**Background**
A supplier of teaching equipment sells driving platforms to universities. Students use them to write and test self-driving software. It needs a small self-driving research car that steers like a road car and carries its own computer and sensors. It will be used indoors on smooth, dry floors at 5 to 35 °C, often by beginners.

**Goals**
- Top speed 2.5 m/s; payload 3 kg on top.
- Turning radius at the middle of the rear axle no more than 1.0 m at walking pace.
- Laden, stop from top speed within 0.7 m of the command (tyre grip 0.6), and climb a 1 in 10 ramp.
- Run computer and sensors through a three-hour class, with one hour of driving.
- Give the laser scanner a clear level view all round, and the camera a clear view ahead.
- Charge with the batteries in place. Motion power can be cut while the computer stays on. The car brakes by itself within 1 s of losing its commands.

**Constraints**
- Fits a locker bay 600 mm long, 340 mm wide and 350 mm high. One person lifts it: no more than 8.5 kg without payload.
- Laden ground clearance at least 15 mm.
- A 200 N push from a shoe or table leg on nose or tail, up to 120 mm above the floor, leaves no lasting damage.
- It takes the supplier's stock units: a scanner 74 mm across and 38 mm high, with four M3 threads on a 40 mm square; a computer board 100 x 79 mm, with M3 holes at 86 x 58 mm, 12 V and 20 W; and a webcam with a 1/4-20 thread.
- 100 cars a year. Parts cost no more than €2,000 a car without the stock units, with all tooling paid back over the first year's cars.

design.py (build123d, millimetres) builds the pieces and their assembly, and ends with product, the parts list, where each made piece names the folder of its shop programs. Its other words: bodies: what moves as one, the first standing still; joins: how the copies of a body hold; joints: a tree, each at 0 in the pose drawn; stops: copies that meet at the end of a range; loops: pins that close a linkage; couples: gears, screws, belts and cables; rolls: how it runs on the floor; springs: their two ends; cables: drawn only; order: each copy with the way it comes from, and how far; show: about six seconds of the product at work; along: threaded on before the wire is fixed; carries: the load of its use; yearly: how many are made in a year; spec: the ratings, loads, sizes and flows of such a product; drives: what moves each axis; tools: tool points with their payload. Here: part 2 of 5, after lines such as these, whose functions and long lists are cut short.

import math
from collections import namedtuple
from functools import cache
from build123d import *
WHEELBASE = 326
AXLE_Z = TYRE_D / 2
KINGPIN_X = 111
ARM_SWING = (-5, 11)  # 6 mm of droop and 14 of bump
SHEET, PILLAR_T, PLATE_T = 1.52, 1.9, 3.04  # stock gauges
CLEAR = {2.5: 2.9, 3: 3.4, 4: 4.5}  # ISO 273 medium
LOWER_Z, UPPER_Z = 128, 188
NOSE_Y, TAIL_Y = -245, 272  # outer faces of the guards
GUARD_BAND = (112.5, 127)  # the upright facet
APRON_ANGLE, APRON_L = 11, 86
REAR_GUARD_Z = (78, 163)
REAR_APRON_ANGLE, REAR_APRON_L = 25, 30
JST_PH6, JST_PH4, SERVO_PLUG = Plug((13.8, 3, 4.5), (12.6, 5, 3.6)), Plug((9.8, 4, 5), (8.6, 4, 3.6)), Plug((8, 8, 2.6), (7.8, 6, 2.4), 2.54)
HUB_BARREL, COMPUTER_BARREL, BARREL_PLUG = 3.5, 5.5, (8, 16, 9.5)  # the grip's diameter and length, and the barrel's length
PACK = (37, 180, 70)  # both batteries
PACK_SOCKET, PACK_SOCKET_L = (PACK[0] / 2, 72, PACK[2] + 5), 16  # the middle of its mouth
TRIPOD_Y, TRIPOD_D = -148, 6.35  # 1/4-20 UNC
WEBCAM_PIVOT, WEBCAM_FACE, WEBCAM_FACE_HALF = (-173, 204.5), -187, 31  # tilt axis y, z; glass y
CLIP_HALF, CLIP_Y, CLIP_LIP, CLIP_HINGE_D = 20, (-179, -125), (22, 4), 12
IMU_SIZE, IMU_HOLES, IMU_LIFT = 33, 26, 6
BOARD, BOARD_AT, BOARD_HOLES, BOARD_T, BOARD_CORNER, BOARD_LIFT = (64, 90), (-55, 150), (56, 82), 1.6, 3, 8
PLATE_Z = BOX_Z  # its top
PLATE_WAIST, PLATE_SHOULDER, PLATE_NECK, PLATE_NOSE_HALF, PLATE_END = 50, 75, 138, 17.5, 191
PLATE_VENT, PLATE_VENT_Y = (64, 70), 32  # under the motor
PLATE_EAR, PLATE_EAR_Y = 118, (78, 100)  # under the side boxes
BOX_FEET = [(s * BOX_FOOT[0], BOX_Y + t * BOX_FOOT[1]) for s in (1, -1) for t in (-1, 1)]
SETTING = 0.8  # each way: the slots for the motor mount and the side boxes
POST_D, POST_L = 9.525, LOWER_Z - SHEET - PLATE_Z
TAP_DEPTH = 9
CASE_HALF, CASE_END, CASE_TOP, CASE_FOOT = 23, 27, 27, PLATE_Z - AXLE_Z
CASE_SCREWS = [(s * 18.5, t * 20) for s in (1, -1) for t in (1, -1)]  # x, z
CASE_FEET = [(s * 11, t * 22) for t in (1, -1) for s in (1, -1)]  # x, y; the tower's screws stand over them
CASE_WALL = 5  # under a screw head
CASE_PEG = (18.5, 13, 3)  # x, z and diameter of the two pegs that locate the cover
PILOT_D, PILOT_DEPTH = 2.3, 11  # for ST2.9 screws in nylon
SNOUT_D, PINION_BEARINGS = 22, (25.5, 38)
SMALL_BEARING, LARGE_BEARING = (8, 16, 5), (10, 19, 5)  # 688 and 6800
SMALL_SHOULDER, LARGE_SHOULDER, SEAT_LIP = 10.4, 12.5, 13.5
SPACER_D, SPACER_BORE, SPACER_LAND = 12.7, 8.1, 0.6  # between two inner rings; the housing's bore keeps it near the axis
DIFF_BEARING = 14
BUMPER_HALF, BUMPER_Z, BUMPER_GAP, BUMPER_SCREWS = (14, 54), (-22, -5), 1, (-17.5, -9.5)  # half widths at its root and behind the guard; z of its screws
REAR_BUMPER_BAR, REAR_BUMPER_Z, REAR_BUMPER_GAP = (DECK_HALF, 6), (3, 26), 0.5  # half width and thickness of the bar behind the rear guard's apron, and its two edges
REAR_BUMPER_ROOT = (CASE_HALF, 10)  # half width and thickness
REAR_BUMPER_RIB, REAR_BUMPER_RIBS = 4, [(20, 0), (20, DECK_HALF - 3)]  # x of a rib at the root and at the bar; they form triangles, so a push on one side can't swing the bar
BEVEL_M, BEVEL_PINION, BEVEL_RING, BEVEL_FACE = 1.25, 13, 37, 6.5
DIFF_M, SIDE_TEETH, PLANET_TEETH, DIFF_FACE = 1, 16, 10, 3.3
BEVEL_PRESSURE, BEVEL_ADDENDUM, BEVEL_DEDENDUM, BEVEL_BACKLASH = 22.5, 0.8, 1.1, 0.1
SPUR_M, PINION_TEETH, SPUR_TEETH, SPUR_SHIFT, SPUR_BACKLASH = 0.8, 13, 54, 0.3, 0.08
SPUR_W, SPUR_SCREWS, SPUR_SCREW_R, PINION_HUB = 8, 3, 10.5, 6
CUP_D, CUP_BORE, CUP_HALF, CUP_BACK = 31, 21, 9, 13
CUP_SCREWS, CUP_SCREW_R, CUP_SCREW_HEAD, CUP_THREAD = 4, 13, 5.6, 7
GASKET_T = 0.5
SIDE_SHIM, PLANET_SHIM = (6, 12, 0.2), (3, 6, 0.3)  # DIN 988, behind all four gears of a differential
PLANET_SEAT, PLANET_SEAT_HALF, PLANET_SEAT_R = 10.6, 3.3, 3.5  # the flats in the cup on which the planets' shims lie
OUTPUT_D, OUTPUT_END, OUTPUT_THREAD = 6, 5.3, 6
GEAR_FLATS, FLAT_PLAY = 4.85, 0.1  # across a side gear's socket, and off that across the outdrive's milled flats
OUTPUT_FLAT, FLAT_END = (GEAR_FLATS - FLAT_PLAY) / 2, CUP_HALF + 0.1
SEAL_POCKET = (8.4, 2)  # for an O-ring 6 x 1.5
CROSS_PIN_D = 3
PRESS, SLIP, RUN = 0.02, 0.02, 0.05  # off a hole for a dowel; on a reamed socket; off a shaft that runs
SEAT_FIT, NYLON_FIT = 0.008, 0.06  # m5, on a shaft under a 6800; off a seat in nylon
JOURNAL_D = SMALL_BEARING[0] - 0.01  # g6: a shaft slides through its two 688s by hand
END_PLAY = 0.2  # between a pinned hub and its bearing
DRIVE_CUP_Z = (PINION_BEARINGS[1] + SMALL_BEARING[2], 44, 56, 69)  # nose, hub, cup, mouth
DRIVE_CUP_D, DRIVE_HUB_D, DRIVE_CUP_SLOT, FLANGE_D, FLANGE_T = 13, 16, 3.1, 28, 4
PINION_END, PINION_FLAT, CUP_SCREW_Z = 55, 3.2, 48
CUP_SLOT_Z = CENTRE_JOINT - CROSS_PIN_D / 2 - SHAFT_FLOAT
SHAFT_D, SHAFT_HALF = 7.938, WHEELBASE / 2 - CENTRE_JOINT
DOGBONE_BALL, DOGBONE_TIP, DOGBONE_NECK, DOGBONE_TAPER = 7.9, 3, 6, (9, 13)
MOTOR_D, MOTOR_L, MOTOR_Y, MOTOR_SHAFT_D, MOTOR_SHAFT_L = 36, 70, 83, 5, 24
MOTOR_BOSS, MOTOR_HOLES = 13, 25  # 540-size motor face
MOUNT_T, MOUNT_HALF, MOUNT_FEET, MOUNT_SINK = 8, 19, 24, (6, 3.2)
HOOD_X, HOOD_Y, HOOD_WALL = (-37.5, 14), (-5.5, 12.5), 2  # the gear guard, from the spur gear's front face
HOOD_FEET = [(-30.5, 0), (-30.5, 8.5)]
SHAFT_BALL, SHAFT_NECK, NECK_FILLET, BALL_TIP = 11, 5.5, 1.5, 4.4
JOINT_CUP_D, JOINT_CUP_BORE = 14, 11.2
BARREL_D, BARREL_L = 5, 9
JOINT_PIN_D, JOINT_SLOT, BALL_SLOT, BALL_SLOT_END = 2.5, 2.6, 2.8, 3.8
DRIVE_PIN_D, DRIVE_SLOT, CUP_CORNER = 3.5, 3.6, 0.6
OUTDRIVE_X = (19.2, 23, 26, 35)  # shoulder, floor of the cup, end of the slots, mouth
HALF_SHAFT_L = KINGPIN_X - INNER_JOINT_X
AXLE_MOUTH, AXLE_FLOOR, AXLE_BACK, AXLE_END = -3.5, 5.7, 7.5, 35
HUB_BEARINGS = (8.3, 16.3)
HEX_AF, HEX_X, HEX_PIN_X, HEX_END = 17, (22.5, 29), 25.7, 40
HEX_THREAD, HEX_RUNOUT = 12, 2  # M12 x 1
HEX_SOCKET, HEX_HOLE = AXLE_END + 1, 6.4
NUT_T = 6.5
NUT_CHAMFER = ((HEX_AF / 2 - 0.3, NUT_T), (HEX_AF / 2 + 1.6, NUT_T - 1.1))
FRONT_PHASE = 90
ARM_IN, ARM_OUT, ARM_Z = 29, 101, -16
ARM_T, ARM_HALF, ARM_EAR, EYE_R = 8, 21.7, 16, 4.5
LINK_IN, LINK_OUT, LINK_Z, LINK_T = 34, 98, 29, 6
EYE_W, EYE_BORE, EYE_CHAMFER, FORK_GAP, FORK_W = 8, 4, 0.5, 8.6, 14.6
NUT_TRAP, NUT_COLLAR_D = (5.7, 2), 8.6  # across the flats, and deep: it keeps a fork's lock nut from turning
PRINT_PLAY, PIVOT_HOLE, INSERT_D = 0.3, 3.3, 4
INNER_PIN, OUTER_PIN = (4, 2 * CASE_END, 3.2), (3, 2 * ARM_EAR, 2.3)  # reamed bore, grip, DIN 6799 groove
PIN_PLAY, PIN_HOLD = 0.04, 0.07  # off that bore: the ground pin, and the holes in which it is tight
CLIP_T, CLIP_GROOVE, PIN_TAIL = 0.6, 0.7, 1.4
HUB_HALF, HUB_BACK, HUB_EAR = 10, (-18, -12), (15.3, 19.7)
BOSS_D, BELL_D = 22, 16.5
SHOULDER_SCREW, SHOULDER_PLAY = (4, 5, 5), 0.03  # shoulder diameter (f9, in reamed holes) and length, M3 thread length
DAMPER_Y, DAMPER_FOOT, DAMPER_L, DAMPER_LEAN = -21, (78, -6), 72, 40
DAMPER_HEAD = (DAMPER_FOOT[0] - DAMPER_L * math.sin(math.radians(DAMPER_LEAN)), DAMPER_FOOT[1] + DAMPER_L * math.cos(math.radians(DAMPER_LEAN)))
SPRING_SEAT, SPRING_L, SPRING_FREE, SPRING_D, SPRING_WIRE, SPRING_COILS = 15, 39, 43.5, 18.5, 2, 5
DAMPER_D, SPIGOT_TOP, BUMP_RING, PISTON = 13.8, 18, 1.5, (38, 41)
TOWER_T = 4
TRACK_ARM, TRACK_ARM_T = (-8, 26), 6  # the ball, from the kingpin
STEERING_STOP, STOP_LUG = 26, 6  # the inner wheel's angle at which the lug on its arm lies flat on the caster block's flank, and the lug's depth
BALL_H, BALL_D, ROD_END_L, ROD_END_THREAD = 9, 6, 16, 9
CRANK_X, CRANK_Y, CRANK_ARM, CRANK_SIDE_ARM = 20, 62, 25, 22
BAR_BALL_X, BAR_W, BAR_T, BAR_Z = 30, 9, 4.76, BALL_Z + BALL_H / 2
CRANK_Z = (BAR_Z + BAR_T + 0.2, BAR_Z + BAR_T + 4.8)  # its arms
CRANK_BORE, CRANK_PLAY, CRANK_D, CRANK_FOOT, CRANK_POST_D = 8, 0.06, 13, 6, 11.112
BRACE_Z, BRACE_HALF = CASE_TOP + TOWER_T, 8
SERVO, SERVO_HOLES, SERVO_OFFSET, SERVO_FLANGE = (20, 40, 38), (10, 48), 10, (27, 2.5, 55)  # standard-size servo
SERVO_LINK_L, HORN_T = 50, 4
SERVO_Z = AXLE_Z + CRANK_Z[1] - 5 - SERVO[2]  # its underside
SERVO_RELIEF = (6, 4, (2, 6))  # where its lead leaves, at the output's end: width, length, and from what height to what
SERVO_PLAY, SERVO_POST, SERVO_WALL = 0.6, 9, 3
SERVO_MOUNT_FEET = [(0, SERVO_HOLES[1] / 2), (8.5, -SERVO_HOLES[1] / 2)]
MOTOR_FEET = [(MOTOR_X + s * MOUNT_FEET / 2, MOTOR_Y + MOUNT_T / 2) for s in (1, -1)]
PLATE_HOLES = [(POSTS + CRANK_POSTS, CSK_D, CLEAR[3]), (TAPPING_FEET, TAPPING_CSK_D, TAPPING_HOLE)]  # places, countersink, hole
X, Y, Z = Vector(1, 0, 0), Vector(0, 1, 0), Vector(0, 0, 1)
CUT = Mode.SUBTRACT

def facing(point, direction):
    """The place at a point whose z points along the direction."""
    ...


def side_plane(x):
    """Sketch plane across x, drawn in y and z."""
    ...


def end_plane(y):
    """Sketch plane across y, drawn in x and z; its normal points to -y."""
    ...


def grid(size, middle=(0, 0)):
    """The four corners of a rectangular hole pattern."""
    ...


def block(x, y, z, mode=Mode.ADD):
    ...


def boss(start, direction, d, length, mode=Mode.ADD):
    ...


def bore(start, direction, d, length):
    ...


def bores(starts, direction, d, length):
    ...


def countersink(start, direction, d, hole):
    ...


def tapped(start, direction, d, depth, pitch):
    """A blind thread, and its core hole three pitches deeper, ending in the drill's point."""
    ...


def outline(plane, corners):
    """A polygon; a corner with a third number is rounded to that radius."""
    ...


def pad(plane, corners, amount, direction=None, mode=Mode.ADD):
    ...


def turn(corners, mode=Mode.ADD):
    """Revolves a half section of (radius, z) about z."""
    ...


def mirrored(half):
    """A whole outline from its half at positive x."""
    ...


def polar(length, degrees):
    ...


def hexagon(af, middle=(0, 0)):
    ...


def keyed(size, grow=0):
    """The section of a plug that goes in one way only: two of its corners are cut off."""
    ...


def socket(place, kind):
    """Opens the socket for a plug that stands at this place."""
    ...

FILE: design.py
def make_webcam_clip():
    """Folded shut, with the tilt axis at the origin."""
    front, rear = (y - WEBCAM_PIVOT[0] for y in CLIP_Y)
    floor = UPPER_Z + PILLAR_T - WEBCAM_PIVOT[1]
    with BuildPart() as clip:
        pad(side_plane(-CLIP_HALF), [(front + 1, floor), (rear - 1, floor, 5), (rear - 1, -2), (rear - CLIP_HINGE_D / 2, 2), (15, 2, 2), (10, -2.3), (front + 1, -1)], 2 * CLIP_HALF)
        block((-CLIP_HALF, CLIP_HALF), (front + CLIP_LIP[1], rear - CLIP_HINGE_D), (floor + 8.5, floor + 9.5), CUT)  # between its two leaves
        block((-CLIP_HALF, CLIP_HALF), (front + CLIP_LIP[1], front + 11), (floor, floor + 9.5), CUT)  # the lower leaf ends short of the lip
        pad(Plane.XY.offset(floor), mirrored([(CLIP_LIP[0], front, 2), (CLIP_LIP[0], front + CLIP_LIP[1], 1)]), -1 - floor)
        boss((-CLIP_LIP[0], rear - CLIP_HINGE_D / 2, -2), X, CLIP_HINGE_D, 2 * CLIP_LIP[0])
        for s in (1, -1):
            boss((s * 8.1, 0, -0.9), s * X, 4.6, 7)
        bore((-8.1, 0, 0), X, 6.6, 16.2)
        bore((-14.1, 0, 0), X, 3, 28.2)
        bore((0, TRIPOD_Y - WEBCAM_PIVOT[0], floor), Z, TRIPOD_D, 6.5)
    return clip.part


IMU_PORT = Pos(0, IMU_SIZE / 2 - 3, BOARD_T + 2.7) * Rot(0, 0, 180)


def make_imu():
    with BuildPart() as imu:
        with BuildSketch():
            RectangleRounded(IMU_SIZE, IMU_SIZE, 2)
            with Locations(grid((IMU_HOLES, IMU_HOLES))):
                Circle(1.6, mode=CUT)
        extrude(amount=BOARD_T)
        block((-3.5, 3.5), (-8, -1), (BOARD_T, BOARD_T + 1))
        block((-2, 2), (1, 5), (BOARD_T, BOARD_T + 1))
        block((-5.5, 5.5), (IMU_PORT.position.Y - 5.5, IMU_PORT.position.Y), (BOARD_T, BOARD_T + 5.2))
        socket(IMU_PORT, JST_PH4)
    return imu.part



def make_chassis_plate():
    """z = 0 is its top."""
    near, far = PLATE_EAR_Y
    nose = [(PLATE_WAIST, near - 16, 10), (PLATE_WAIST + 12, near, 6), (PLATE_EAR, near, 4), (PLATE_EAR, far, 4), (PLATE_SHOULDER, far, 8),
            (PLATE_NOSE_HALF + 10, PLATE_NECK - 14, 10), (PLATE_NOSE_HALF, PLATE_NECK, 10), (PLATE_NOSE_HALF, PLATE_END, 4)]
    with BuildPart() as plate:
        pad(Plane.XY, mirrored([(x, -y, r) for x, y, r in reversed(nose)] + nose), PLATE_T, -Z)
        for spots, d, hole in PLATE_HOLES:
            with Locations([facing((x, y, -PLATE_T), -Z) for x, y in spots]):
                CounterSinkHole(hole / 2, d / 2, counter_sink_angle=90)
        with BuildSketch():
            with Locations(MOTOR_FEET + BOX_FEET):  # the motor slides to set the gears' mesh
                SlotCenterToCenter(2 * SETTING, CLEAR[3])
            with Locations((0, PLATE_VENT_Y)):
                RectangleRounded(*PLATE_VENT, 10)
        extrude(amount=-PLATE_T, mode=CUT)
    return plate.part


def make_deck_post():
    r = POST_D / 2
    with BuildPart() as post:
        turn([(0, 0), (r - 0.4, 0), (r, 0.4), (r, POST_L - 0.4), (r - 0.4, POST_L), (0, POST_L)])
        tapped((0, 0, 0), Z, 3, TAP_DEPTH, 0.5)
        tapped((0, 0, POST_L), -Z, 3, TAP_DEPTH, 0.5)
    return post.part


def case_half(s):
    """What the gear case (s = 1) and its cover (s = -1) have in common; they part on the axle."""
    top = [(0, CASE_FOOT), (s * CASE_END, CASE_FOOT), (s * CASE_END, CASE_TOP, 2), (0, CASE_TOP)]
    pad(side_plane(-CASE_HALF), top, 2 * CASE_HALF)
    lug = [(CASE_HALF - 1, CASE_FOOT), (ARM_IN + 5, ARM_Z - 5, 4), (ARM_IN + 5, ARM_Z + 5, 4.5), (CASE_HALF - 1, ARM_Z + 7)]
    pad(end_plane(s * CASE_END), mirrored(lug), CASE_END - ARM_HALF - END_PLAY, -s * Y)
    ring, cup, seat = BEVEL_M * BEVEL_RING / 2 + 1.3, CUP_D / 2 + 1, LARGE_BEARING[1] / 2
    lip, way = DIFF_BEARING + LARGE_BEARING[2], JOINT_CUP_D / 2 + 1
    room = [(-CASE_HALF, 0), (-CASE_HALF, way), (-lip, way), (-lip, seat), (-DIFF_BEARING, seat), (-DIFF_BEARING, ring), (-4, ring), (-4, cup),
            (DIFF_BEARING, cup), (DIFF_BEARING, seat), (lip, seat), (lip, way), (CASE_HALF, way), (CASE_HALF, 0)]
    revolve(outline(Plane.XY, room), Axis.X, mode=CUT)
    for side in (1, -1):
        bore((side * ARM_IN, 0, ARM_Z), s * Y, INNER_PIN[0] - PIN_HOLD, CASE_END)
        bore((side * CASE_FEET[0][0], s * CASE_FEET[0][1], CASE_FOOT), Z, PILOT_D, PILOT_DEPTH)
        bore((side * CASE_FEET[0][0], s * CASE_FEET[0][1], CASE_TOP), -Z, PILOT_D, PILOT_DEPTH)
        pad(side_plane(side * CASE_HALF), [(s * 13, -9, 2), (s * 23, -9, 2), (s * 23, 14, 2), (s * 13, 14, 2)], 6, -side * X, CUT)


def make_gear_case():
    inner, outer = PINION_BEARINGS
    end = outer + SMALL_BEARING[2]
    with BuildPart() as case:
        case_half(1)
        boss((0, CASE_END, 0), Y, SNOUT_D, end - CASE_END)
        pad(side_plane(-1.5), [(CASE_END, CASE_FOOT), (CASE_END + 3, CASE_FOOT), (end, 1 - SNOUT_D / 2), (CASE_END, 1 - SNOUT_D / 2)], 3)
        bore((0, 0, 0), Y, 20.5, inner)
        bore((0, 0, 0), Y, SEAT_LIP, end)
        for y in PINION_BEARINGS:
            bore((0, y, 0), Y, SMALL_BEARING[1] - NYLON_FIT, SMALL_BEARING[2])
        countersink((0, end, 0), -Y, SMALL_BEARING[1] + 1, SMALL_BEARING[1] - 1)
        for x, z in CASE_SCREWS:
            bore((x, 0, z), Y, PILOT_D, PILOT_DEPTH)
        for x in (-1, 1):
            bore((x * CASE_PEG[0], 0, CASE_PEG[1]), Y, CASE_PEG[2] + PRINT_PLAY, 3)
    return case.part


def make_gear_cover():
    with BuildPart() as cover:
        case_half(-1)
        for x, z in CASE_SCREWS:
            bore((x, 0, z), -Y, CLEAR[3], CASE_WALL)
            bore((x, -CASE_WALL, z), -Y, 6.5, CASE_END)
        for x in (-1, 1):
            boss((x * CASE_PEG[0], 0, CASE_PEG[1]), Y, CASE_PEG[2], 2)
        bores([(0, -CASE_END, z) for z in BUMPER_SCREWS], Y, PILOT_D, PILOT_DEPTH)
    return cover.part


def make_bumper():
    """On the front gear cover; it takes a knock off the foot of the front guard."""
    (root, half), (low, high), lean = BUMPER_HALF, BUMPER_Z, math.tan(math.radians(APRON_ANGLE))
    foot, top = (NOSE_Y + WHEELBASE / 2 + SHEET + BUMPER_GAP + (GUARD_BAND[0] - AXLE_Z - z) * lean for z in BUMPER_Z)
    with BuildPart() as bumper:
        pad(Plane.XY.offset(low), mirrored([(root, -CASE_END), (half, foot + 6, 3), (half, top)]), high - low)
        pad(side_plane(-half), [(top, high), (top, low), (foot, low)], 2 * half, mode=CUT)
        for s in (1, -1):
            pad(Plane.XY.offset(low), [(s * 6, -CASE_END - 5, 2), (s * (root + 1), -CASE_END - 5, 2), (s * (half - 4), foot + 6, 1), (s * 6, foot + 6, 2)], high - low, mode=CUT)
        bores([(0, -CASE_END, z) for z in BUMPER_SCREWS], -Y, CLEAR[3], CASE_WALL)
        bores([(0, -CASE_END - CASE_WALL, z) for z in BUMPER_SCREWS], -Y, 6.2, -top)
    return bumper.part


def make_rear_bumper():
    """On the rear gear cover; its ribs lead a knock on the rear guard's apron straight into the gearbox."""
    (half, thick), (low, high), (root, deep), foot = REAR_BUMPER_BAR, REAR_BUMPER_Z, REAR_BUMPER_ROOT, BUMPER_Z[0]
    (upright, lean), back = polar(1, REAR_APRON_ANGLE), -CASE_END - deep
    knee = WHEELBASE / 2 - TAIL_Y + (SHEET + REAR_BUMPER_GAP) / upright
    heel, top = (knee + (REAR_GUARD_Z[0] - AXLE_Z - z) * lean / upright for z in REAR_BUMPER_Z)
    with BuildPart() as bumper:
        with BuildSketch(Plane.XY.offset(foot)):
            for near, far in REAR_BUMPER_RIBS:
                for s in (1, -1):
                    a, b = Vector(s * near, back + 1), Vector(s * far, top)
                    SlotCenterPoint((a + b) / 2, b, REAR_BUMPER_RIB)
        extrude(amount=high - foot)
        pad(side_plane(-half), [(back + CASE_WALL, foot), (back, foot), (heel + thick, low), (heel, low), (top, high), (back + CASE_WALL, high)], 2 * half, mode=Mode.INTERSECT)
        pad(side_plane(-half), [(heel + thick, low), (heel, low, 1), (top, high, 1), (top + thick, high)], 2 * half)
        block((-root, root), (back, -CASE_END), (foot, high))
        bores([(0, -CASE_END - CASE_WALL, z) for z in BUMPER_SCREWS], -Y, 6.2, -top)
        bores([(0, -CASE_END, z) for z in BUMPER_SCREWS], -Y, CLEAR[3], CASE_WALL)
    return bumper.part


def make_tower():
    """Stands on both halves of the gear case, and holds the upper links and the dampers."""
    x, z = DAMPER_HEAD
    face = DAMPER_Y + FORK_W / 2
    with BuildPart() as tower:
        pad(Plane.XY.offset(CASE_TOP), mirrored([(CASE_HALF, DAMPER_Y - FORK_W / 2, 3), (CASE_HALF, CASE_END - 1, 3)]), TOWER_T)
        pad(end_plane(face), mirrored([(CASE_HALF, BRACE_Z), (CASE_HALF, z + EYE_R)]), TOWER_T, Y)
        pad(side_plane(-2), [(face + TOWER_T, BRACE_Z), (12, BRACE_Z), (face + TOWER_T, z + EYE_R)], 4)
        for s in (1, -1):
            horn = [(16, BRACE_Z), (21, BRACE_Z), (x - 5, z - 7), (x, z - EYE_R), (x, z + EYE_R), (16, z + EYE_R)]
            pad(end_plane(face), [(s * a, b) for a, b in horn], FORK_W)
            boss((s * x, face, z), -Y, 2 * EYE_R, FORK_W)
            block((s * (x - EYE_R - 1), s * (x + 10)), (DAMPER_Y - FORK_GAP / 2, DAMPER_Y + FORK_GAP / 2), (BRACE_Z, z + 10), CUT)
            bore((s * x, face, z), -Y, EYE_BORE, FORK_W)
            nut_trap(s * x, face, z, Y)
            fork = [(12, BRACE_Z), (CASE_HALF, CASE_TOP), (CASE_HALF + 1, CASE_TOP), (LINK_IN, LINK_Z - EYE_R), (LINK_IN, LINK_Z + EYE_R), (18, LINK_Z + EYE_R + 3)]
            pad(end_plane(FORK_W / 2), [(s * a, b) for a, b in fork], FORK_W)
            link_fork(s * LINK_IN)
        with Locations(CASE_FEET):
            Hole(CLEAR[3] / 2)
    return tower.part


def nut_trap(x, y, z, way):
    """A collar with a hexagon in it, on the face of a fork."""
    boss((x, y, z), way, NUT_COLLAR_D, NUT_TRAP[1])
    pad(end_plane(y), hexagon(NUT_TRAP[0], (x, z)), NUT_TRAP[1], way, CUT)


def eye(x, z):
    """An eye for a shoulder bolt along y, with its edges chamfered to lead it into its fork."""
    r, half = EYE_R, EYE_W / 2
    side = [(0, half), (r - EYE_CHAMFER, half), (r, half - EYE_CHAMFER)]
    ring = revolve(outline(Plane.XZ, side + [(a, -b) for a, b in reversed(side)]), Axis.Z, mode=Mode.PRIVATE)
    add(facing((x, 0, z), Y) * ring)
    bore((x, -half, z), Y, EYE_BORE, EYE_W)


def link_fork(x):
    """Rounds a lug, and opens it for the eye of an upper link."""
    boss((x, FORK_W / 2, LINK_Z), -Y, 2 * EYE_R, FORK_W)
    block((x - EYE_R - 1.5, x + EYE_R + 1.5), (-FORK_GAP / 2, FORK_GAP / 2), (LINK_Z - EYE_R - 1.5, LINK_Z + 12), CUT)
    bore((x, HUB_HALF, LINK_Z), -Y, EYE_BORE, 2 * HUB_HALF)
    nut_trap(x, FORK_W / 2, LINK_Z, Y)


@cache
def make_left_arm():
    """Front left and rear right; the origin lies on its inner pin."""
    length, (x, z) = ARM_OUT - ARM_IN, (DAMPER_FOOT[0] - ARM_IN, DAMPER_FOOT[1] - ARM_Z)
    front = DAMPER_Y - FORK_W / 2
    with BuildPart() as arm:
        pad(Plane.XY.offset(-ARM_T / 2), [(0, -ARM_HALF), (x - 16, -ARM_HALF, 6), (x - 9, front, 3), (x + 7, front, 3), (length - 7, -ARM_EAR, 3), (length, -ARM_EAR),
                                          (length, ARM_EAR), (length - 12, ARM_EAR, 10), (14, ARM_HALF, 10), (0, ARM_HALF)], ARM_T)
        boss((0, -ARM_HALF, 0), Y, 2 * EYE_R, 2 * ARM_HALF)
        boss((length, -ARM_EAR, 0), Y, 2 * EYE_R, 2 * ARM_EAR)
        pad(end_plane(front), [(x - 8, ARM_T / 2), (x + 6.5, ARM_T / 2), (x + EYE_R - 0.1, z), (x - EYE_R + 0.1, z)], FORK_W, Y)
        boss((x, front, z), Y, 2 * EYE_R, FORK_W)
        block((x - 10, x + 10), (DAMPER_Y - FORK_GAP / 2, DAMPER_Y + FORK_GAP / 2), (ARM_T / 2, z + 10), CUT)
        gap = HUB_HALF + END_PLAY
        block((length - 10, length + 10), (-gap, gap), (-ARM_T, ARM_T), CUT)
        for window in ([(9, -15, 2), (42, -12, 1.5), (9, 10, 1.5)], [(17, 14.5, 1.2), (56, -9.5, 1.5), (56, 10, 2)]):
            pad(Plane.XY.offset(-ARM_T), window, 2 * ARM_T, mode=CUT)
        bore((0, -ARM_HALF, 0), Y, INNER_PIN[0], 2 * ARM_HALF)
        bore((length, -ARM_EAR, 0), Y, OUTER_PIN[0] - PIN_HOLD, 2 * ARM_EAR)
        bore((x, front, z), Y, EYE_BORE, FORK_W)
        nut_trap(x, front + FORK_W, z, Y)
    return arm.part


def make_right_arm():
    with BuildPart() as arm:
        add(mirror(make_left_arm(), Plane.YZ, mode=Mode.PRIVATE))
    return arm.part


def make_upper_link():
    length = LINK_OUT - LINK_IN
    with BuildPart() as link:
        block((0, length), (-LINK_T / 2, LINK_T / 2), (-LINK_T / 2, LINK_T / 2))
        fillet(link.edges().filter_by(Axis.X), 1.5)
        for x in (0, length):
            eye(x, 0)
    return link.part


def bearing_spacer(seats):
    """It lies between the inner rings of two 688s, and touches no outer ring."""
    length, land, r = seats[1] - seats[0] - SMALL_BEARING[2], SMALL_SHOULDER / 2, SPACER_D / 2
    with BuildPart() as spacer:
        turn([(0, 0), (land, 0), (land, SPACER_LAND), (r, SPACER_LAND), (r, length - SPACER_LAND), (land, length - SPACER_LAND), (land, length), (0, length)])
        Hole(SPACER_BORE / 2)
    return spacer.part


def make_hub_spacer():
    return bearing_spacer(HUB_BEARINGS)


def make_pinion_spacer():
    return bearing_spacer(PINION_BEARINGS)


def pin_lengths(grip):
    """From the middle of a hinge pin to its grooves, and to its ends."""
    return grip / 2 + 0.05, grip / 2 + 0.05 + CLIP_GROOVE + PIN_TAIL


def hinge_pin(d, grip, groove):
    """Along z, about its middle, with a DIN 6799 groove outside each end of its grip."""
    r, (a, end) = (d - PIN_PLAY) / 2, pin_lengths(grip)
    half = [(r, a), (groove / 2, a), (groove / 2, a + CLIP_GROOVE), (r, a + CLIP_GROOVE), (r, end - 0.3), (r - 0.3, end), (0, end)]
    with BuildPart() as pin:
        turn([(r, -z) for r, z in reversed(half)] + half)
    return pin.part


def make_inner_pin():
    return hinge_pin(*INNER_PIN)


def make_outer_pin():
    return hinge_pin(*OUTER_PIN)


def upright():
    """The back of a hub carrier, with the eye for the lower arm and the fork for the upper link; the origin lies on the kingpin."""
    pin, link = ARM_OUT - KINGPIN_X, LINK_OUT - KINGPIN_X
    pad(end_plane(HUB_HALF), [(HUB_BACK[0], ARM_Z + 3), (pin - 3, ARM_Z - 3), (pin, ARM_Z), (HUB_BACK[1], ARM_Z + 8), (HUB_BACK[1], HUB_EAR[0] - 3), (link + EYE_R, HUB_EAR[0]),
                              (link + EYE_R, HUB_EAR[1] + 2), (HUB_BACK[0], HUB_EAR[1] + 2)], 2 * HUB_HALF)
    boss((pin, HUB_HALF, ARM_Z), -Y, 2 * EYE_R, 2 * HUB_HALF)
    block((link - EYE_R + 0.1, link + EYE_R - 0.1), (-FORK_W / 2, FORK_W / 2), (HUB_EAR[1], LINK_Z))
    link_fork(link)


def wheel_seats(start):
    """The bell for the joint and the seats of both wheel bearings, along x."""
    inner, outer = HUB_BEARINGS
    bore((start, 0, 0), X, BELL_D, inner - start)
    bore((start, 0, 0), X, SEAT_LIP, outer - start)
    for x in HUB_BEARINGS:
        bore((x, 0, 0), X, SMALL_BEARING[1] - NYLON_FIT, SMALL_BEARING[2])
    countersink((outer + SMALL_BEARING[2], 0, 0), -X, SMALL_BEARING[1] + 1, SMALL_BEARING[1] - 1)


def make_caster_block():
    pin = ARM_OUT - KINGPIN_X
    with BuildPart() as carrier:
        upright()
        for z in (HUB_EAR[0], -HUB_EAR[1]):
            pad(Plane.XY.offset(z), [(pin, -HUB_HALF + 1), (6, -5.5, 4.5), (6, 5.5, 4.5), (pin, HUB_HALF - 1)], HUB_EAR[1] - HUB_EAR[0])
        with BuildSketch(side_plane(HUB_BACK[0])):
            SlotOverall(JOINT_CUP_D + 5, SHAFT_BALL + 1.5, rotation=90)
        extrude(amount=9, mode=CUT)
        Hole(SHOULDER_SCREW[0] / 2)
        bore((pin, HUB_HALF, ARM_Z), -Y, OUTER_PIN[0], 2 * HUB_HALF)
    return carrier.part


def make_knuckle():
    """Turned over, it serves on the right. The lug on its arm is the steering's hard stop."""
    top, (x, y) = HUB_EAR[0] - PRINT_PLAY, TRACK_ARM
    lug = [(HUB_BACK[0], HUB_HALF), (HUB_BACK[1], HUB_HALF), (HUB_BACK[1], HUB_HALF + STOP_LUG), (HUB_BACK[0], HUB_HALF + STOP_LUG)]
    with BuildPart() as knuckle:
        boss((-3.5, 0, 0), X, BOSS_D, HUB_BEARINGS[1] + SMALL_BEARING[2] + 3.5)
        boss((0, 0, -top), Z, 9, 2 * top)
        pad(end_plane(2.5), [(0, -top), (5, -top), (16, 1 - BOSS_D / 2), (16, BOSS_D / 2 - 1), (5, top), (0, top)], 5)
        pad(Plane.XY.offset(-TRACK_ARM_T / 2), [(0, 9), (15, 9), (x + 3.3, y + 3), (x - 3.5, y - 2.8)], TRACK_ARM_T)
        boss((x, y, -TRACK_ARM_T / 2), Z, 2 * EYE_R, TRACK_ARM_T)
        pad(Plane.XY.rotated((0, 0, -STEERING_STOP)).offset(-TRACK_ARM_T / 2), lug, TRACK_ARM_T)
        wheel_seats(-6)
        bore((x, y, -TRACK_ARM_T / 2), Z, PIVOT_HOLE, TRACK_ARM_T)
        Hole(INSERT_D / 2)
    return knuckle.part


def make_rear_carrier():
    pin = ARM_OUT - KINGPIN_X
    with BuildPart() as carrier:
        upright()
        boss((HUB_BACK[0], 0, 0), X, BOSS_D, HUB_BEARINGS[1] + SMALL_BEARING[2] - HUB_BACK[0])
        pad(end_plane(3), [(HUB_BACK[1], ARM_Z), (pin, ARM_Z - 4), (14, 1 - BOSS_D / 2), (14, BOSS_D / 2 - 1), (pin, HUB_EAR[1]), (HUB_BACK[1], HUB_EAR[1])], 6)
        wheel_seats(HUB_BACK[0])
        bore((pin, HUB_HALF, ARM_Z), -Y, OUTER_PIN[0], 2 * HUB_HALF)
    return carrier.part


# Dampers, along z from the lower eye, whose bolt lies along y

def damper_stroke(swing):
    """How far a damper is pushed in when its arm has risen by that angle."""
    foot = Vector(DAMPER_FOOT[0] - ARM_IN, DAMPER_FOOT[1] - ARM_Z).rotate(Axis.Z, swing) + Vector(ARM_IN, ARM_Z)
    return DAMPER_L - (Vector(*DAMPER_HEAD) - foot).length


BUMP, DROOP = damper_stroke(ARM_SWING[1]), -damper_stroke(ARM_SWING[0])


def make_damper_foot():
    with BuildPart() as foot:
        turn([(0, 0), (3.3, 0), (3.3, SPRING_SEAT - 4.5), (SPRING_D / 2 + 0.7, SPRING_SEAT - 1.5), (SPRING_D / 2 + 0.7, SPRING_SEAT), (DAMPER_D / 2, SPRING_SEAT), (DAMPER_D / 2 - 0.5, SPIGOT_TOP), (0, SPIGOT_TOP)])
        eye(0, 0)
        bore((0, 0, SPIGOT_TOP), -Z, 2.4, 11)
    return foot.part


def make_damper_body():
    end, floor, collar = SPIGOT_TOP + BUMP_RING + BUMP, PISTON[0] - DROOP, SPRING_SEAT + SPRING_L
    r = DAMPER_D / 2
    with BuildPart() as body:
        turn([(1.525, end), (r - 1.5, end), (r, end + 1.5), (r, collar), (10, collar), (10, collar + 3), (r, collar + 3), (r, collar + 5), (8.5, collar + 5), (8.5, DAMPER_L - 9), (3.3, DAMPER_L - 6),
              (3.3, DAMPER_L), (0, DAMPER_L), (0, collar), (5.5, collar), (5.5, floor), (1.525, floor)])
        eye(0, DAMPER_L)
    return body.part


def make_damper_rod():
    """With its piston and bump ring."""
    with BuildPart() as rod:
        turn([(0, SPIGOT_TOP - 9), (1.5, SPIGOT_TOP - 9), (1.5, SPIGOT_TOP), (3.5, SPIGOT_TOP), (3.5, SPIGOT_TOP + BUMP_RING), (1.5, SPIGOT_TOP + BUMP_RING), (1.5, PISTON[0]), (5.45, PISTON[0]), (5.45, PISTON[1]), (0, PISTON[1])])
    return rod.part


def make_spring():
    with BuildPart() as spring:
        boss((0, 0, 0), Z, SPRING_D, SPRING_L)
        Hole(SPRING_D / 2 - SPRING_WIRE)
    return spring.part


# Drive line: turned pieces lie along z, with their cross pins along x

def involute(angle):
    return math.tan(angle) - angle


def spur_teeth(teeth, shift, phase=0):
    """The outline of an involute gear with a tooth at the angle phase."""
    pressure, pitch = math.radians(20), SPUR_M * teeth / 2
    base, root, tip = pitch * math.cos(pressure), pitch + SPUR_M * (shift - 1.25), pitch + SPUR_M * (shift + 1)
    thick = SPUR_M * (math.pi / 2 + 2 * shift * math.tan(pressure)) - SPUR_BACKLASH
    start = max(base, root)
    flank = [(r, math.degrees(thick / (2 * pitch) + involute(pressure) - involute(math.acos(base / r)))) for r in (start, (start + tip) / 2, tip)]
    step = 360 / teeth
    foot, edges = flank[0][1], []
    for k in range(teeth):
        a = phase + k * step
        for s in (1, -1):
            edges.append(Edge.make_three_point_arc(*[polar(r, a + s * w) for r, w in flank]))
            if root < base:
                edges.append(Edge.make_line(polar(root, a + s * foot), polar(base, a + s * foot)))
        edges.append(Edge.make_three_point_arc(*[polar(tip, a + s * flank[2][1]) for s in (-1, 0, 1)]))
        edges.append(Edge.make_three_point_arc(polar(root, a + foot), polar(root, a + step / 2), polar(root, a + step - foot)))
    return Face(Wire(edges))


def bevel_corners(module, teeth, mate, face):
    """(radius, z) of toe root, toe tip, heel tip and heel root, with the apex of the pitch cone at the origin."""
    cone, reach = math.atan2(teeth, mate), module * math.hypot(teeth, mate) / 2
    root, tip = [(reach * math.sin(cone) + h * math.cos(cone), reach * math.cos(cone) - h * math.sin(cone)) for h in (-BEVEL_DEDENDUM * module, BEVEL_ADDENDUM * module)]
    toe = 1 - face / reach
    return [(root[0] * toe, root[1] * toe), (tip[0] * toe, tip[1] * toe), tip, root]


def bevel_teeth(module, teeth, mate, face, phase):
    """Cuts the gaps of a straight bevel gear, one of them at the angle phase."""
    cone, reach, pressure = math.atan2(teeth, mate), module * math.hypot(teeth, mate) / 2, math.radians(BEVEL_PRESSURE)
    pitch = reach * math.tan(cone)  # of the spur gear on the back cone
    base, root = pitch * math.cos(pressure), pitch - BEVEL_DEDENDUM * module + 0.02
    flank = []
    for r in (root, pitch, pitch + (BEVEL_ADDENDUM + 0.35) * module):
        w = (math.pi * module / 2 + BEVEL_BACKLASH) / (2 * pitch) - involute(pressure) + involute(math.acos(min(base / r, 1)))
        flank.append((r * math.cos(w) - pitch, r * math.sin(w)))
    flank[0] = (root - pitch, flank[0][1])
    way, sections = Vector(math.sin(cone), 0, math.cos(cone)), []
    for size in (0.94 - face / reach, 1.02):
        plane = Plane(origin=way * reach * size, x_dir=(math.cos(cone), 0, -math.sin(cone)), z_dir=way)
        left, right = [[plane.from_local_coords((h * size, s * w * size, 0)) for h, w in flank] for s in (1, -1)]
        sections.append(Wire([Edge.make_three_point_arc(*left), Edge.make_line(left[2], right[2]), Edge.make_three_point_arc(*right[::-1]), Edge.make_line(right[0], left[0])]))
    with PolarLocations(0, teeth, start_angle=phase):
        add(Solid.make_loft(sections, ruled=True), mode=CUT)

def output_stub():
    """The half section from the back of the differential's cup or ring gear to its inside: bearing seat, bore and O-ring pocket."""
    end, seat, pocket = DIFF_BEARING + LARGE_BEARING[2], (LARGE_BEARING[0] + SEAT_FIT) / 2, SEAL_POCKET[0] / 2
    return [(LARGE_SHOULDER / 2, CUP_BACK), (LARGE_SHOULDER / 2, DIFF_BEARING), (seat, DIFF_BEARING), (seat, end - 0.4), (seat - 0.4, end),
            (OUTPUT_D / 2, end), (OUTPUT_D / 2, CUP_HALF + SEAL_POCKET[1]), (pocket, CUP_HALF + SEAL_POCKET[1]), (pocket, CUP_HALF)]


def cup_screw_spots():
    return [polar(CUP_SCREW_R, (k + 0.5) * 360 / CUP_SCREWS) for k in range(CUP_SCREWS)]


def make_ring_gear():
    """It is also the lid of the differential."""
    corners = bevel_corners(BEVEL_M, BEVEL_RING, BEVEL_PINION, BEVEL_FACE)
    web, pilot, spigot = CUP_HALF + GASKET_T, CUP_D / 2 + 0.05, CUP_BORE / 2 - 0.3
    with BuildPart() as ring:
        turn([*corners, (corners[3][0] - 1.2, CUP_BACK), *output_stub(), (spigot, CUP_HALF), (spigot, web), (pilot, web), (pilot, corners[0][1])])
        with Locations([(x, y, CUP_BACK) for x, y in cup_screw_spots()]):
            CounterSinkHole(CLEAR[2.5] / 2, CUP_SCREW_HEAD / 2, CUP_BACK - web, counter_sink_angle=90)
        bevel_teeth(BEVEL_M, BEVEL_RING, BEVEL_PINION, BEVEL_FACE, 90 + FRONT_PHASE)
    return ring.part


def make_bevel_pinion():
    corners, r = bevel_corners(BEVEL_M, BEVEL_PINION, BEVEL_RING, BEVEL_FACE), JOURNAL_D / 2
    with BuildPart() as pinion:
        turn([(0, corners[0][1]), *corners, (SMALL_SHOULDER / 2, corners[3][1] + 0.7), (SMALL_SHOULDER / 2, PINION_BEARINGS[0]), (r, PINION_BEARINGS[0]), (r, PINION_END - 0.5), (r - 0.5, PINION_END), (0, PINION_END)])
        bevel_teeth(BEVEL_M, BEVEL_PINION, BEVEL_RING, BEVEL_FACE, 270 + 180 / BEVEL_PINION)
        block((PINION_FLAT, r), (-r, r), (DRIVE_CUP_Z[1], PINION_END), CUT)
    return pinion.part


def make_side_gear():
    corners = bevel_corners(DIFF_M, SIDE_TEETH, PLANET_TEETH, DIFF_FACE)
    back = CUP_HALF - SIDE_SHIM[2] - RUN
    with BuildPart() as gear:
        turn([(0, corners[0][1]), *corners, (5.5, CUP_HALF - 1), (5.5, back), (0, back)])
        bevel_teeth(DIFF_M, SIDE_TEETH, PLANET_TEETH, DIFF_FACE, 0)
        Hole(CLEAR[2.5] / 2)
        with BuildSketch(Plane.XY.offset(OUTPUT_END)):
            Circle(OUTPUT_D / 2)
            Rectangle(OUTPUT_D + 1, GEAR_FLATS, mode=Mode.INTERSECT)
        extrude(amount=CUP_HALF, mode=CUT)
    return gear.part


def make_planet():
    corners = bevel_corners(DIFF_M, PLANET_TEETH, SIDE_TEETH, DIFF_FACE)
    back = PLANET_SEAT - PLANET_SHIM[2] - RUN
    with BuildPart() as gear:
        turn([(0, corners[0][1]), *corners, (PLANET_SHIM[1] / 2, back), (0, back)])
        bevel_teeth(DIFF_M, PLANET_TEETH, SIDE_TEETH, DIFF_FACE, 180 / PLANET_TEETH)
        Hole((CROSS_PIN_D + RUN) / 2)
    return gear.part


def planet_seats():
    """Both flats, seen from the cup's mouth."""
    with BuildSketch() as seats:
        RectangleRounded(2 * PLANET_SEAT, 2 * (PLANET_SEAT_HALF + PLANET_SEAT_R), PLANET_SEAT_R)
    return seats.sketch


def make_diff_cup():
    r, bore_r = CUP_D / 2, CUP_BORE / 2
    with BuildPart() as cup:
        turn([(bore_r + 0.3, -CUP_HALF), (r - 0.3, -CUP_HALF), (r, 0.3 - CUP_HALF), (r, CUP_BACK - 1), (r - 1, CUP_BACK), *output_stub(), (bore_r, CUP_HALF), (bore_r, 0.3 - CUP_HALF)])
        extrude(Plane.XY.offset(-CUP_HALF) * planet_seats(), CUP_HALF + PLANET_SEAT_HALF, mode=CUT)
        bore((-r, 0, 0), X, CROSS_PIN_D - PRESS, CUP_D)
        for x, y in cup_screw_spots():
            tapped((x, y, -CUP_HALF), Z, 2.5, CUP_THREAD, 0.45)
    return cup.part


def make_diff_gasket():
    with BuildPart() as gasket:
        with BuildSketch():
            Circle(CUP_D / 2 - 0.1)
            Circle(CUP_BORE / 2, mode=CUT)
            with Locations(cup_screw_spots()):
                Circle(1.35, mode=CUT)
        extrude(amount=GASKET_T)
    return gasket.part


def make_outdrive():
    """z = 0 is the middle of the differential."""
    shoulder, floor, slot, mouth = OUTDRIVE_X
    r, cup, inside = (OUTPUT_D - RUN) / 2, JOINT_CUP_D / 2, JOINT_CUP_BORE / 2
    with BuildPart() as outdrive:
        turn([(0, OUTPUT_END), (r - 0.3, OUTPUT_END), (r, OUTPUT_END + 0.3), (r, shoulder), (cup - 1.5, shoulder), (cup, shoulder + 1.5), (cup, mouth - 0.3), (cup - 0.3, mouth), (inside + 0.3, mouth), (inside, mouth - 0.3),
              (inside, floor + CUP_CORNER), (inside - CUP_CORNER, floor), (0, floor)])
        tapped((0, 0, OUTPUT_END), Z, 2.5, OUTPUT_THREAD, 0.45)
        for s in (1, -1):
            block((-r, r), (s * OUTPUT_FLAT, s * (r + 1)), (OUTPUT_END, FLAT_END), CUT)
        block((-JOINT_CUP_D, JOINT_CUP_D), (-DRIVE_SLOT / 2, DRIVE_SLOT / 2), (slot, mouth), CUT)
    return outdrive.part


def make_half_shaft():
    """z = 0 is the middle of its inner ball."""
    r, neck, length = SHAFT_BALL / 2, SHAFT_NECK / 2, HALF_SHAFT_L
    with BuildPart() as shaft:
        boss((0, 0, 0), Z, 2 * neck, length)
        with Locations((0, 0, 0), (0, 0, length)):
            Sphere(r)
        fillet([e for e in shaft.edges().filter_by(GeomType.CIRCLE) if abs(e.radius - neck) < 0.01], NECK_FILLET)
        boss((0, 0, -BALL_TIP), Z, 2 * SHAFT_BALL, length + 2 * BALL_TIP, Mode.INTERSECT)
        bore((-r, 0, 0), X, DRIVE_PIN_D - PRESS, SHAFT_BALL)
        block((-SHAFT_BALL, SHAFT_BALL), (-BALL_SLOT / 2, BALL_SLOT / 2), (length - BALL_SLOT_END, length + r), CUT)
        bore((0, -r, length), Y, BARREL_D, SHAFT_BALL)
    return shaft.part


def make_barrel():
    r, half = (BARREL_D - RUN) / 2, BARREL_L / 2
    with BuildPart() as barrel:
        turn([(0, -half), (r - 0.3, -half), (r, 0.3 - half), (r, half - 0.3), (r - 0.3, half), (0, half)])
        bore((-BARREL_D, 0, 0), X, JOINT_PIN_D - PRESS, 2 * BARREL_D)
    return barrel.part


def make_stub_axle():
    """z = 0 is the middle of its joint, on the kingpin."""
    r, cup, inside, shoulder = JOURNAL_D / 2, JOINT_CUP_D / 2, JOINT_CUP_BORE / 2, SMALL_SHOULDER / 2
    with BuildPart() as axle:
        turn([(0, AXLE_FLOOR), (inside, AXLE_FLOOR), (inside, AXLE_MOUTH + 0.3), (inside + 0.3, AXLE_MOUTH), (cup - 0.3, AXLE_MOUTH), (cup, AXLE_MOUTH + 0.3), (cup, AXLE_BACK - 0.5), (cup - 0.5, AXLE_BACK), (shoulder, AXLE_BACK),
              (shoulder, HUB_BEARINGS[0]), (r, HUB_BEARINGS[0]), (r, AXLE_END - 0.5), (r - 0.5, AXLE_END), (0, AXLE_END)])
        bore((-cup, 0, 0), X, JOINT_SLOT, 2 * cup)
        bore((-cup, 0, HEX_PIN_X), X, JOINT_PIN_D - PRESS, 2 * cup)
    return axle.part


def make_wheel_hex():
    """In the stub axle's coordinates; a 17 mm hexagon with an M12 x 1 end."""
    face, r, thread = HUB_BEARINGS[1] + SMALL_BEARING[2] + END_PLAY, (SMALL_BEARING[0] + SLIP) / 2, HEX_THREAD / 2
    with BuildPart() as hub:
        with BuildSketch(Plane.XY.offset(HEX_X[0])):
            RegularPolygon(HEX_AF / 2, 6, major_radius=False, rotation=30)
        extrude(amount=HEX_X[1] - HEX_X[0])
        turn([(0, face), (SMALL_SHOULDER / 2, face), (SMALL_SHOULDER / 2, HEX_X[0]), (thread, HEX_X[0]), (thread, HEX_END - 0.6), (thread - 0.6, HEX_END), (0, HEX_END)])
        turn([(0, face), (r, face), (r, HEX_SOCKET), (0, HEX_SOCKET + 0.6 * r)], CUT)
        bore((0, 0, HEX_END), -Z, HEX_HOLE, HEX_END - face)
        bore((-HEX_AF, 0, HEX_PIN_X), X, JOINT_PIN_D, 2 * HEX_AF)
    return hub.part


def make_wheel_nut():
    with BuildPart() as nut:
        with BuildSketch():
            RegularPolygon(HEX_AF / 2, 6, major_radius=False)
        extrude(amount=NUT_T)
        turn([(HEX_THREAD / 2, 0), (NUT_CHAMFER[1][0], 0), *NUT_CHAMFER[::-1], (HEX_THREAD / 2, NUT_T)], Mode.INTERSECT)
    return nut.part


def make_centre_shaft():
    """z = 0 lies midway between the axles. Each ball carries a cross pin, which slides in its cup's slots."""
    r, neck, (thin, thick) = SHAFT_D / 2, DOGBONE_NECK / 2, DOGBONE_TAPER
    half = [(r, SHAFT_HALF - thick), (neck, SHAFT_HALF - thin), (neck, SHAFT_HALF), (0, SHAFT_HALF)]
    with BuildPart() as shaft:
        turn([(a, -z) for a, z in reversed(half)] + half)
        with Locations((0, 0, -SHAFT_HALF), (0, 0, SHAFT_HALF)):
            Sphere(DOGBONE_BALL / 2)
        fillet([e for e in shaft.edges().filter_by(GeomType.CIRCLE) if abs(e.radius - neck) < 0.01 and abs(e.arc_center.Z) > SHAFT_HALF - thin + 1], NECK_FILLET)
        boss((0, 0, -SHAFT_HALF - DOGBONE_TIP), Z, 2 * SHAFT_D, 2 * (SHAFT_HALF + DOGBONE_TIP), Mode.INTERSECT)
        bores([(-r, 0, s * SHAFT_HALF) for s in (1, -1)], X, CROSS_PIN_D - PRESS, SHAFT_D)
    return shaft.part


def make_drive_cup():
    """In the bevel pinion's coordinates; a set screw holds it on the pinion's flat."""
    nose, hub, cup, mouth = DRIVE_CUP_Z
    land, big, r = SMALL_SHOULDER / 2, DRIVE_HUB_D / 2, (DRIVE_CUP_D - SLIP) / 2
    with BuildPart() as drive:
        turn([(0, nose), (land, nose), (land, hub), (big - 0.4, hub), (big, hub + 0.4), (big, cup), (r, cup), (r, mouth - 0.4), (r - 0.4, mouth), (0, mouth)])
        bore((0, 0, nose), Z, SMALL_BEARING[0] + SLIP, mouth - nose)
        bore((0, 0, CUP_SCREW_Z), X, 4, big)  # M4
        block((-big, big), (-DRIVE_CUP_SLOT / 2, DRIVE_CUP_SLOT / 2), (CUP_SLOT_Z, mouth), CUT)
    return drive.part


def spur_screw_spots():
    return [polar(SPUR_SCREW_R, (k + 0.5) * 360 / SPUR_SCREWS) for k in range(SPUR_SCREWS)]


def make_spur_cup():
    """The rear drive cup, with a flange for the spur gear."""
    back = DRIVE_CUP_Z[2] - FLANGE_T
    with BuildPart() as drive:
        add(make_drive_cup())
        turn([(DRIVE_CUP_D / 2, back), (FLANGE_D / 2, back), (FLANGE_D / 2, back + FLANGE_T), (DRIVE_CUP_D / 2, back + FLANGE_T)])
        bores([(x, y, back) for x, y in spur_screw_spots()], Z, 3, FLANGE_T)  # M3
    return drive.part


def make_spur_gear():
    with BuildPart() as gear:
        extrude(spur_teeth(SPUR_TEETH, -SPUR_SHIFT), SPUR_W, dir=Z)
        Hole(DRIVE_CUP_D / 2)
        with Locations(spur_screw_spots()):
            Hole(CLEAR[3] / 2)
    return gear.part


def make_motor_pinion():
    with BuildPart() as pinion:
        extrude(spur_teeth(PINION_TEETH, SPUR_SHIFT, 90), SPUR_W + 2, dir=Z)
        boss((0, 0, 0), -Z, 12, PINION_HUB)
        Hole(MOTOR_SHAFT_D / 2)
        bore((0, 0, -PINION_HUB / 2), X, 3, 6)
    return pinion.part


def make_motor_mount():
    """The motor's axis is z, its face lies at z = 0, and the foot is toward -y."""
    with BuildPart() as mount:
        with BuildSketch():
            Circle(MOUNT_HALF)
            Rectangle(2 * MOUNT_HALF, -CASE_FOOT, align=(Align.CENTER, Align.MAX))
        extrude(amount=MOUNT_T)
        Hole(MOTOR_BOSS / 2)
        with Locations([(0, s * MOTOR_HOLES / 2, MOUNT_T) for s in (1, -1)]):
            CounterBoreHole(CLEAR[3] / 2, MOUNT_SINK[0] / 2, MOUNT_SINK[1])
        for s in (1, -1):
            tapped((s * MOUNT_FEET / 2, CASE_FOOT, MOUNT_T / 2), Y, 3, TAP_DEPTH, 0.5)
    return mount.part


def make_gear_guard():
    """About the centre shaft, with y = 0 at the spur gear's front face; it slides on from the motor's side."""
    (closed, mouth), (front, rear), top = HOOD_X, HOOD_Y, -CASE_FOOT
    back, room = closed + HOOD_WALL, top - HOOD_WALL
    with BuildPart() as guard:
        pad(end_plane(front), [(closed, CASE_FOOT), (mouth, CASE_FOOT), (mouth, top), (closed, top, 16)], rear - front, Y)
        foot = HOOD_FEET[0][0] + 6
        pad(end_plane(front + HOOD_WALL), [(back, -10), (foot, -10, 2), (foot, -room), (mouth, -room), (mouth, room), (back, room, 16 - HOOD_WALL)], rear - front - 2 * HOOD_WALL, Y, CUT)
        for y, way, start, half in ((front, Y, back + 1, DRIVE_CUP_D / 2 + 1.2), (rear, -Y, -FLANGE_D / 2 - 1.2, FLANGE_D / 2 + 1.2)):
            pad(end_plane(y), [(start, -half, 5), (mouth, -half), (mouth, half), (start, half, 5)], HOOD_WALL, way, CUT)
        bores([(x, y, CASE_FOOT) for x, y in HOOD_FEET], Z, PILOT_D, PILOT_DEPTH)
    return guard.part


def make_motor():
    """Its face lies at z = 0; the leads leave toward -z, and +x is up."""
    r = MOTOR_D / 2
    fins = [c for k in range(7) for z in (-14 - 6 * k,) for c in ((r, z), (r - 1, z), (r - 1, z - 2), (r, z - 2))]
    with BuildPart() as motor:
        turn([(0, 2), (MOTOR_BOSS / 2 - 0.03, 2), (MOTOR_BOSS / 2 - 0.03, 0), (r - 1, 0), (r, -1), *fins, (r, 1 - MOTOR_L), (r - 1, -MOTOR_L), (0, -MOTOR_L)])
        bore((0, 0, 2), -Z, MOTOR_SHAFT_D + RUN, 10)
        bore((0, 0, -8), -Z, 16.5, MOTOR_L - 20)
        for s in (1, -1):
            bore((s * MOTOR_HOLES / 2, 0, 0), -Z, 3, 7)
        for y in (-9, 0, 9):
            boss((9, y, -MOTOR_L), -Z, 5, 6)  # its three phase leads are fast in these
        block((-12, -7), (-6, 6), (-MOTOR_L - 3, -MOTOR_L))  # and its sensor lead in this
    return motor.part


def make_motor_rotor():
    with BuildPart() as rotor:
        boss((0, 0, -8.1), -Z, 16, MOTOR_L - 20.2)
        boss((0, 0, -8.1), Z, MOTOR_SHAFT_D, MOTOR_SHAFT_L + 8.1)
        block((MOTOR_SHAFT_D / 2 - 0.5, MOTOR_SHAFT_D), (-3, 3), (6, MOTOR_SHAFT_L), CUT)
    return rotor.part


# Steering

def make_crank_post():
    """z as on the axle."""
    foot, r = CRANK_POST_D / 2, (CRANK_BORE - CRANK_PLAY) / 2
    with BuildPart() as post:
        turn([(0, CASE_FOOT), (foot - 0.3, CASE_FOOT), (foot, CASE_FOOT + 0.3), (foot, CRANK_FOOT), (r, CRANK_FOOT), (r, BRACE_Z - 0.4), (r - 0.4, BRACE_Z), (0, BRACE_Z)])
        tapped((0, 0, CASE_FOOT), Z, 3, TAP_DEPTH, 0.5)
        tapped((0, 0, BRACE_Z), -Z, 3, TAP_DEPTH, 0.5)
    return post.part


def bellcrank(arms):
    """arms: the direction and length of each, and its hole."""
    with BuildPart() as crank:
        boss((0, 0, CRANK_FOOT), Z, CRANK_D, BRACE_Z - PRINT_PLAY - CRANK_FOOT)
        for angle, length, d in arms:
            root, tip = CRANK_D / 2 - 0.3, EYE_R - 0.1
            with BuildSketch(Plane.XY.offset(CRANK_Z[0]).rotated((0, 0, angle))):
                Polygon((0, -root), (length, -tip), (length, tip), (0, root), align=None)
                with Locations((length, 0)):
                    Circle(EYE_R)
                    Circle(d / 2, mode=CUT)
            extrude(amount=CRANK_Z[1] - CRANK_Z[0])
        Hole(CRANK_BORE / 2)
    return crank.part


def make_idler_crank():
    return bellcrank([(-90, CRANK_ARM, SHOULDER_SCREW[0])])


def make_servo_crank():
    return bellcrank([(-90, CRANK_ARM, SHOULDER_SCREW[0]), (0, CRANK_SIDE_ARM, PIVOT_HOLE)])


def make_steering_bar():
    with BuildPart() as bar:
        with BuildSketch():
            SlotCenterToCenter(2 * BAR_BALL_X, BAR_W)
            for s in (1, -1):
                with Locations((s * CRANK_X, 0)):
                    Circle(1.5, mode=CUT)  # M3
                with Locations((s * BAR_BALL_X, 0)):
                    Circle(PIVOT_HOLE / 2, mode=CUT)
        extrude(amount=BAR_T)
    return bar.part


def make_chassis_brace():
    """The top chord of the chassis, from gear case to gear case; it also holds the bellcranks' posts. x and y as on the front axle."""
    x, y = CASE_FEET[0]
    rear = WHEELBASE - y
    with BuildPart() as brace:
        pad(Plane.XY, mirrored([(x + 4.5, y - 5, 4), (CRANK_X + 7, CRANK_Y + 4, 5), (BRACE_HALF, CRANK_Y + 18, 8), (BRACE_HALF, rear - 24, 8), (x + 4.5, rear - 5, 4), (x + 4.5, rear + 5, 3)]), PLATE_T)
        pad(Plane.XY, mirrored([(6, y + 8, 3), (CRANK_X - 6, CRANK_Y - 5, 3)]), PLATE_T, mode=CUT)
        with Locations([(s * a, b) for s in (1, -1) for a, b in ((x, y), (CRANK_X, CRANK_Y), (x, rear))]):
            Hole(CLEAR[3] / 2)
    return brace.part


def make_servo_mount():
    """z = 0 is the chassis plate; x = y = 0 lies under the middle of the servo, which slides in from -x with its lead in the open channel."""
    half, room, floor = SERVO[0] / 2, SERVO[1] / 2 + SERVO_PLAY, SERVO_Z - PLATE_Z
    end, top, (width, _, (low, high)) = room + SERVO_POST, floor + SERVO_FLANGE[0], SERVO_RELIEF
    with BuildPart() as mount:
        block((-half, half + SERVO_PLAY + SERVO_WALL), (-end, end), (0, top))
        fillet(mount.edges().filter_by(Axis.Z), 2)
        block((-half, half + SERVO_PLAY), (-room, room), (2, top), CUT)
        block((-half, width / 2 + 1), (-end, 0), (floor + low - 1, floor + high + 1), CUT)
        bores([(x, y, top) for x, y in grid(SERVO_HOLES)], -Z, PILOT_D, PILOT_DEPTH + 1)
        bores([(x, y, 0) for x, y in SERVO_MOUNT_FEET], Z, PILOT_D, PILOT_DEPTH)
    return mount.part


def servo_spline(play=0):
    """25 teeth on 5.9 mm."""
    return [polar(2.95 + play - 0.3 * (k % 2), k * 7.2) for k in range(50)]


def make_servo():
    """Stands on z = 0, with its output on the z axis."""
    (low, thick, length), (width, out, heights), end = SERVO_FLANGE, SERVO_RELIEF, SERVO_OFFSET - SERVO[1] / 2
    with BuildPart() as servo:
        block((-SERVO[0] / 2, SERVO[0] / 2), (SERVO_OFFSET - SERVO[1] / 2, SERVO_OFFSET + SERVO[1] / 2), (0, SERVO[2] - 2))
        fillet(servo.edges().filter_by(Axis.Z), 1.5)
        block((-9, 9), (SERVO_OFFSET - length / 2, SERVO_OFFSET + length / 2), (low, low + thick))
        block((-width / 2, width / 2), (end - out, end), heights)
        boss((0, 0, SERVO[2] - 2), Z, 16, 2)
        bore((0, 0, SERVO[2]), -Z, 6.05, 4)
        bore((0, 0, SERVO[2] - 4), -Z, 12.1, 4)
        for x, y in grid(SERVO_HOLES, (0, SERVO_OFFSET)):
            bore((x, y, low), Z, CLEAR[3], thick)
    return servo.part


def make_servo_output():
    with BuildPart() as output:
        boss((0, 0, SERVO[2] - 7.95), Z, 12, 3.9)
        boss((0, 0, SERVO[2] - 4.05), Z, 6, 4.55)
        pad(Plane.XY.offset(SERVO[2] + 0.5), servo_spline(), 4)
        bore((0, 0, SERVO[2] + 4.5), -Z, 3, 7)
    return output.part


def make_servo_saver():
    """In the servo's coordinates."""
    low = SERVO[2] + 5 - HORN_T
    with BuildPart() as saver:
        with BuildSketch(Plane.XY.offset(low)):
            SlotCenterPoint((CRANK_SIDE_ARM / 2, 0), (CRANK_SIDE_ARM, 0), 2 * EYE_R)
        extrude(amount=HORN_T)
        boss((0, 0, low), Z, 16, 9)
        pad(Plane.XY.offset(low), servo_spline(0.02), 3.5, mode=CUT)
        bore((0, 0, low + 6.5), Z, 7.5, 3)
        bores([(0, 0, low), (CRANK_SIDE_ARM, 0, low)], Z, PIVOT_HOLE, 9)
    return saver.part


def make_rod_end():
    """The ball's middle is the origin, and the shank points along x."""
    with BuildPart() as end:
        boss((0, 0, -2), Z, 9.5, 4)
        boss((3.5, 0, 0), X, 3.8, 3)
        boss((6, 0, 0), X, 5.5, ROD_END_L - 6)
        Sphere((BALL_D + 0.03) / 2, mode=CUT)
        bore((ROD_END_L, 0, 0), -X, 3, ROD_END_THREAD + 0.5)
    return end.part


def make_pivot_ball():
    with BuildPart() as ball:
        Sphere(BALL_D / 2)
        boss((0, 0, -BALL_H / 2), Z, 3.8, BALL_H)
        for s in (1, -1):
            boss((0, 0, s * BALL_H / 2), -s * Z, 5.5, 1)
        Hole(1.52)
    return ball.part


# Electrics

def make_power_board():
    with BuildPart() as board:
        with BuildSketch():
            RectangleRounded(*BOARD, BOARD_CORNER)
            with Locations(grid(BOARD_HOLES)):
                Circle(1.6, mode=CUT)
        extrude(amount=BOARD_T)
    return board.part


def make_battery(kind):
    """Stands on z = 0, with its inner face at x = 0; its socket lies on top."""
    (x, y, z), (width, _, high) = PACK_SOCKET, kind.grip
    with BuildPart() as pack:
        block((0, PACK[0]), (-PACK[1] / 2, PACK[1] / 2), (0, PACK[2]))
        fillet(pack.edges().filter_by(Axis.Y), 4)
        block((x - width / 2, x + width / 2), (y, y + PACK_SOCKET_L), (PACK[2], z + high / 2))
        socket(Pos(PACK_SOCKET), kind)
    return pack.part


@cache
def make_plug(kind):
    """It goes into its socket toward +y."""
    with BuildPart() as plug:
        pad(end_plane(0), keyed(kind.grip), kind.grip[1])
        pad(end_plane(0), keyed(kind.tongue, 0.02), kind.tongue[1], Y)  # gripped by its contacts
    return plug.part


def make_barrel_plug(d):
    """It goes into its socket toward +y."""
    grip, length, barrel = BARREL_PLUG
    with BuildPart() as plug:
        boss((0, 0, 0), -Y, grip, length)
        boss((0, 0, 0), Y, d + 0.04, barrel)  # gripped by the socket's spring
    return plug.part
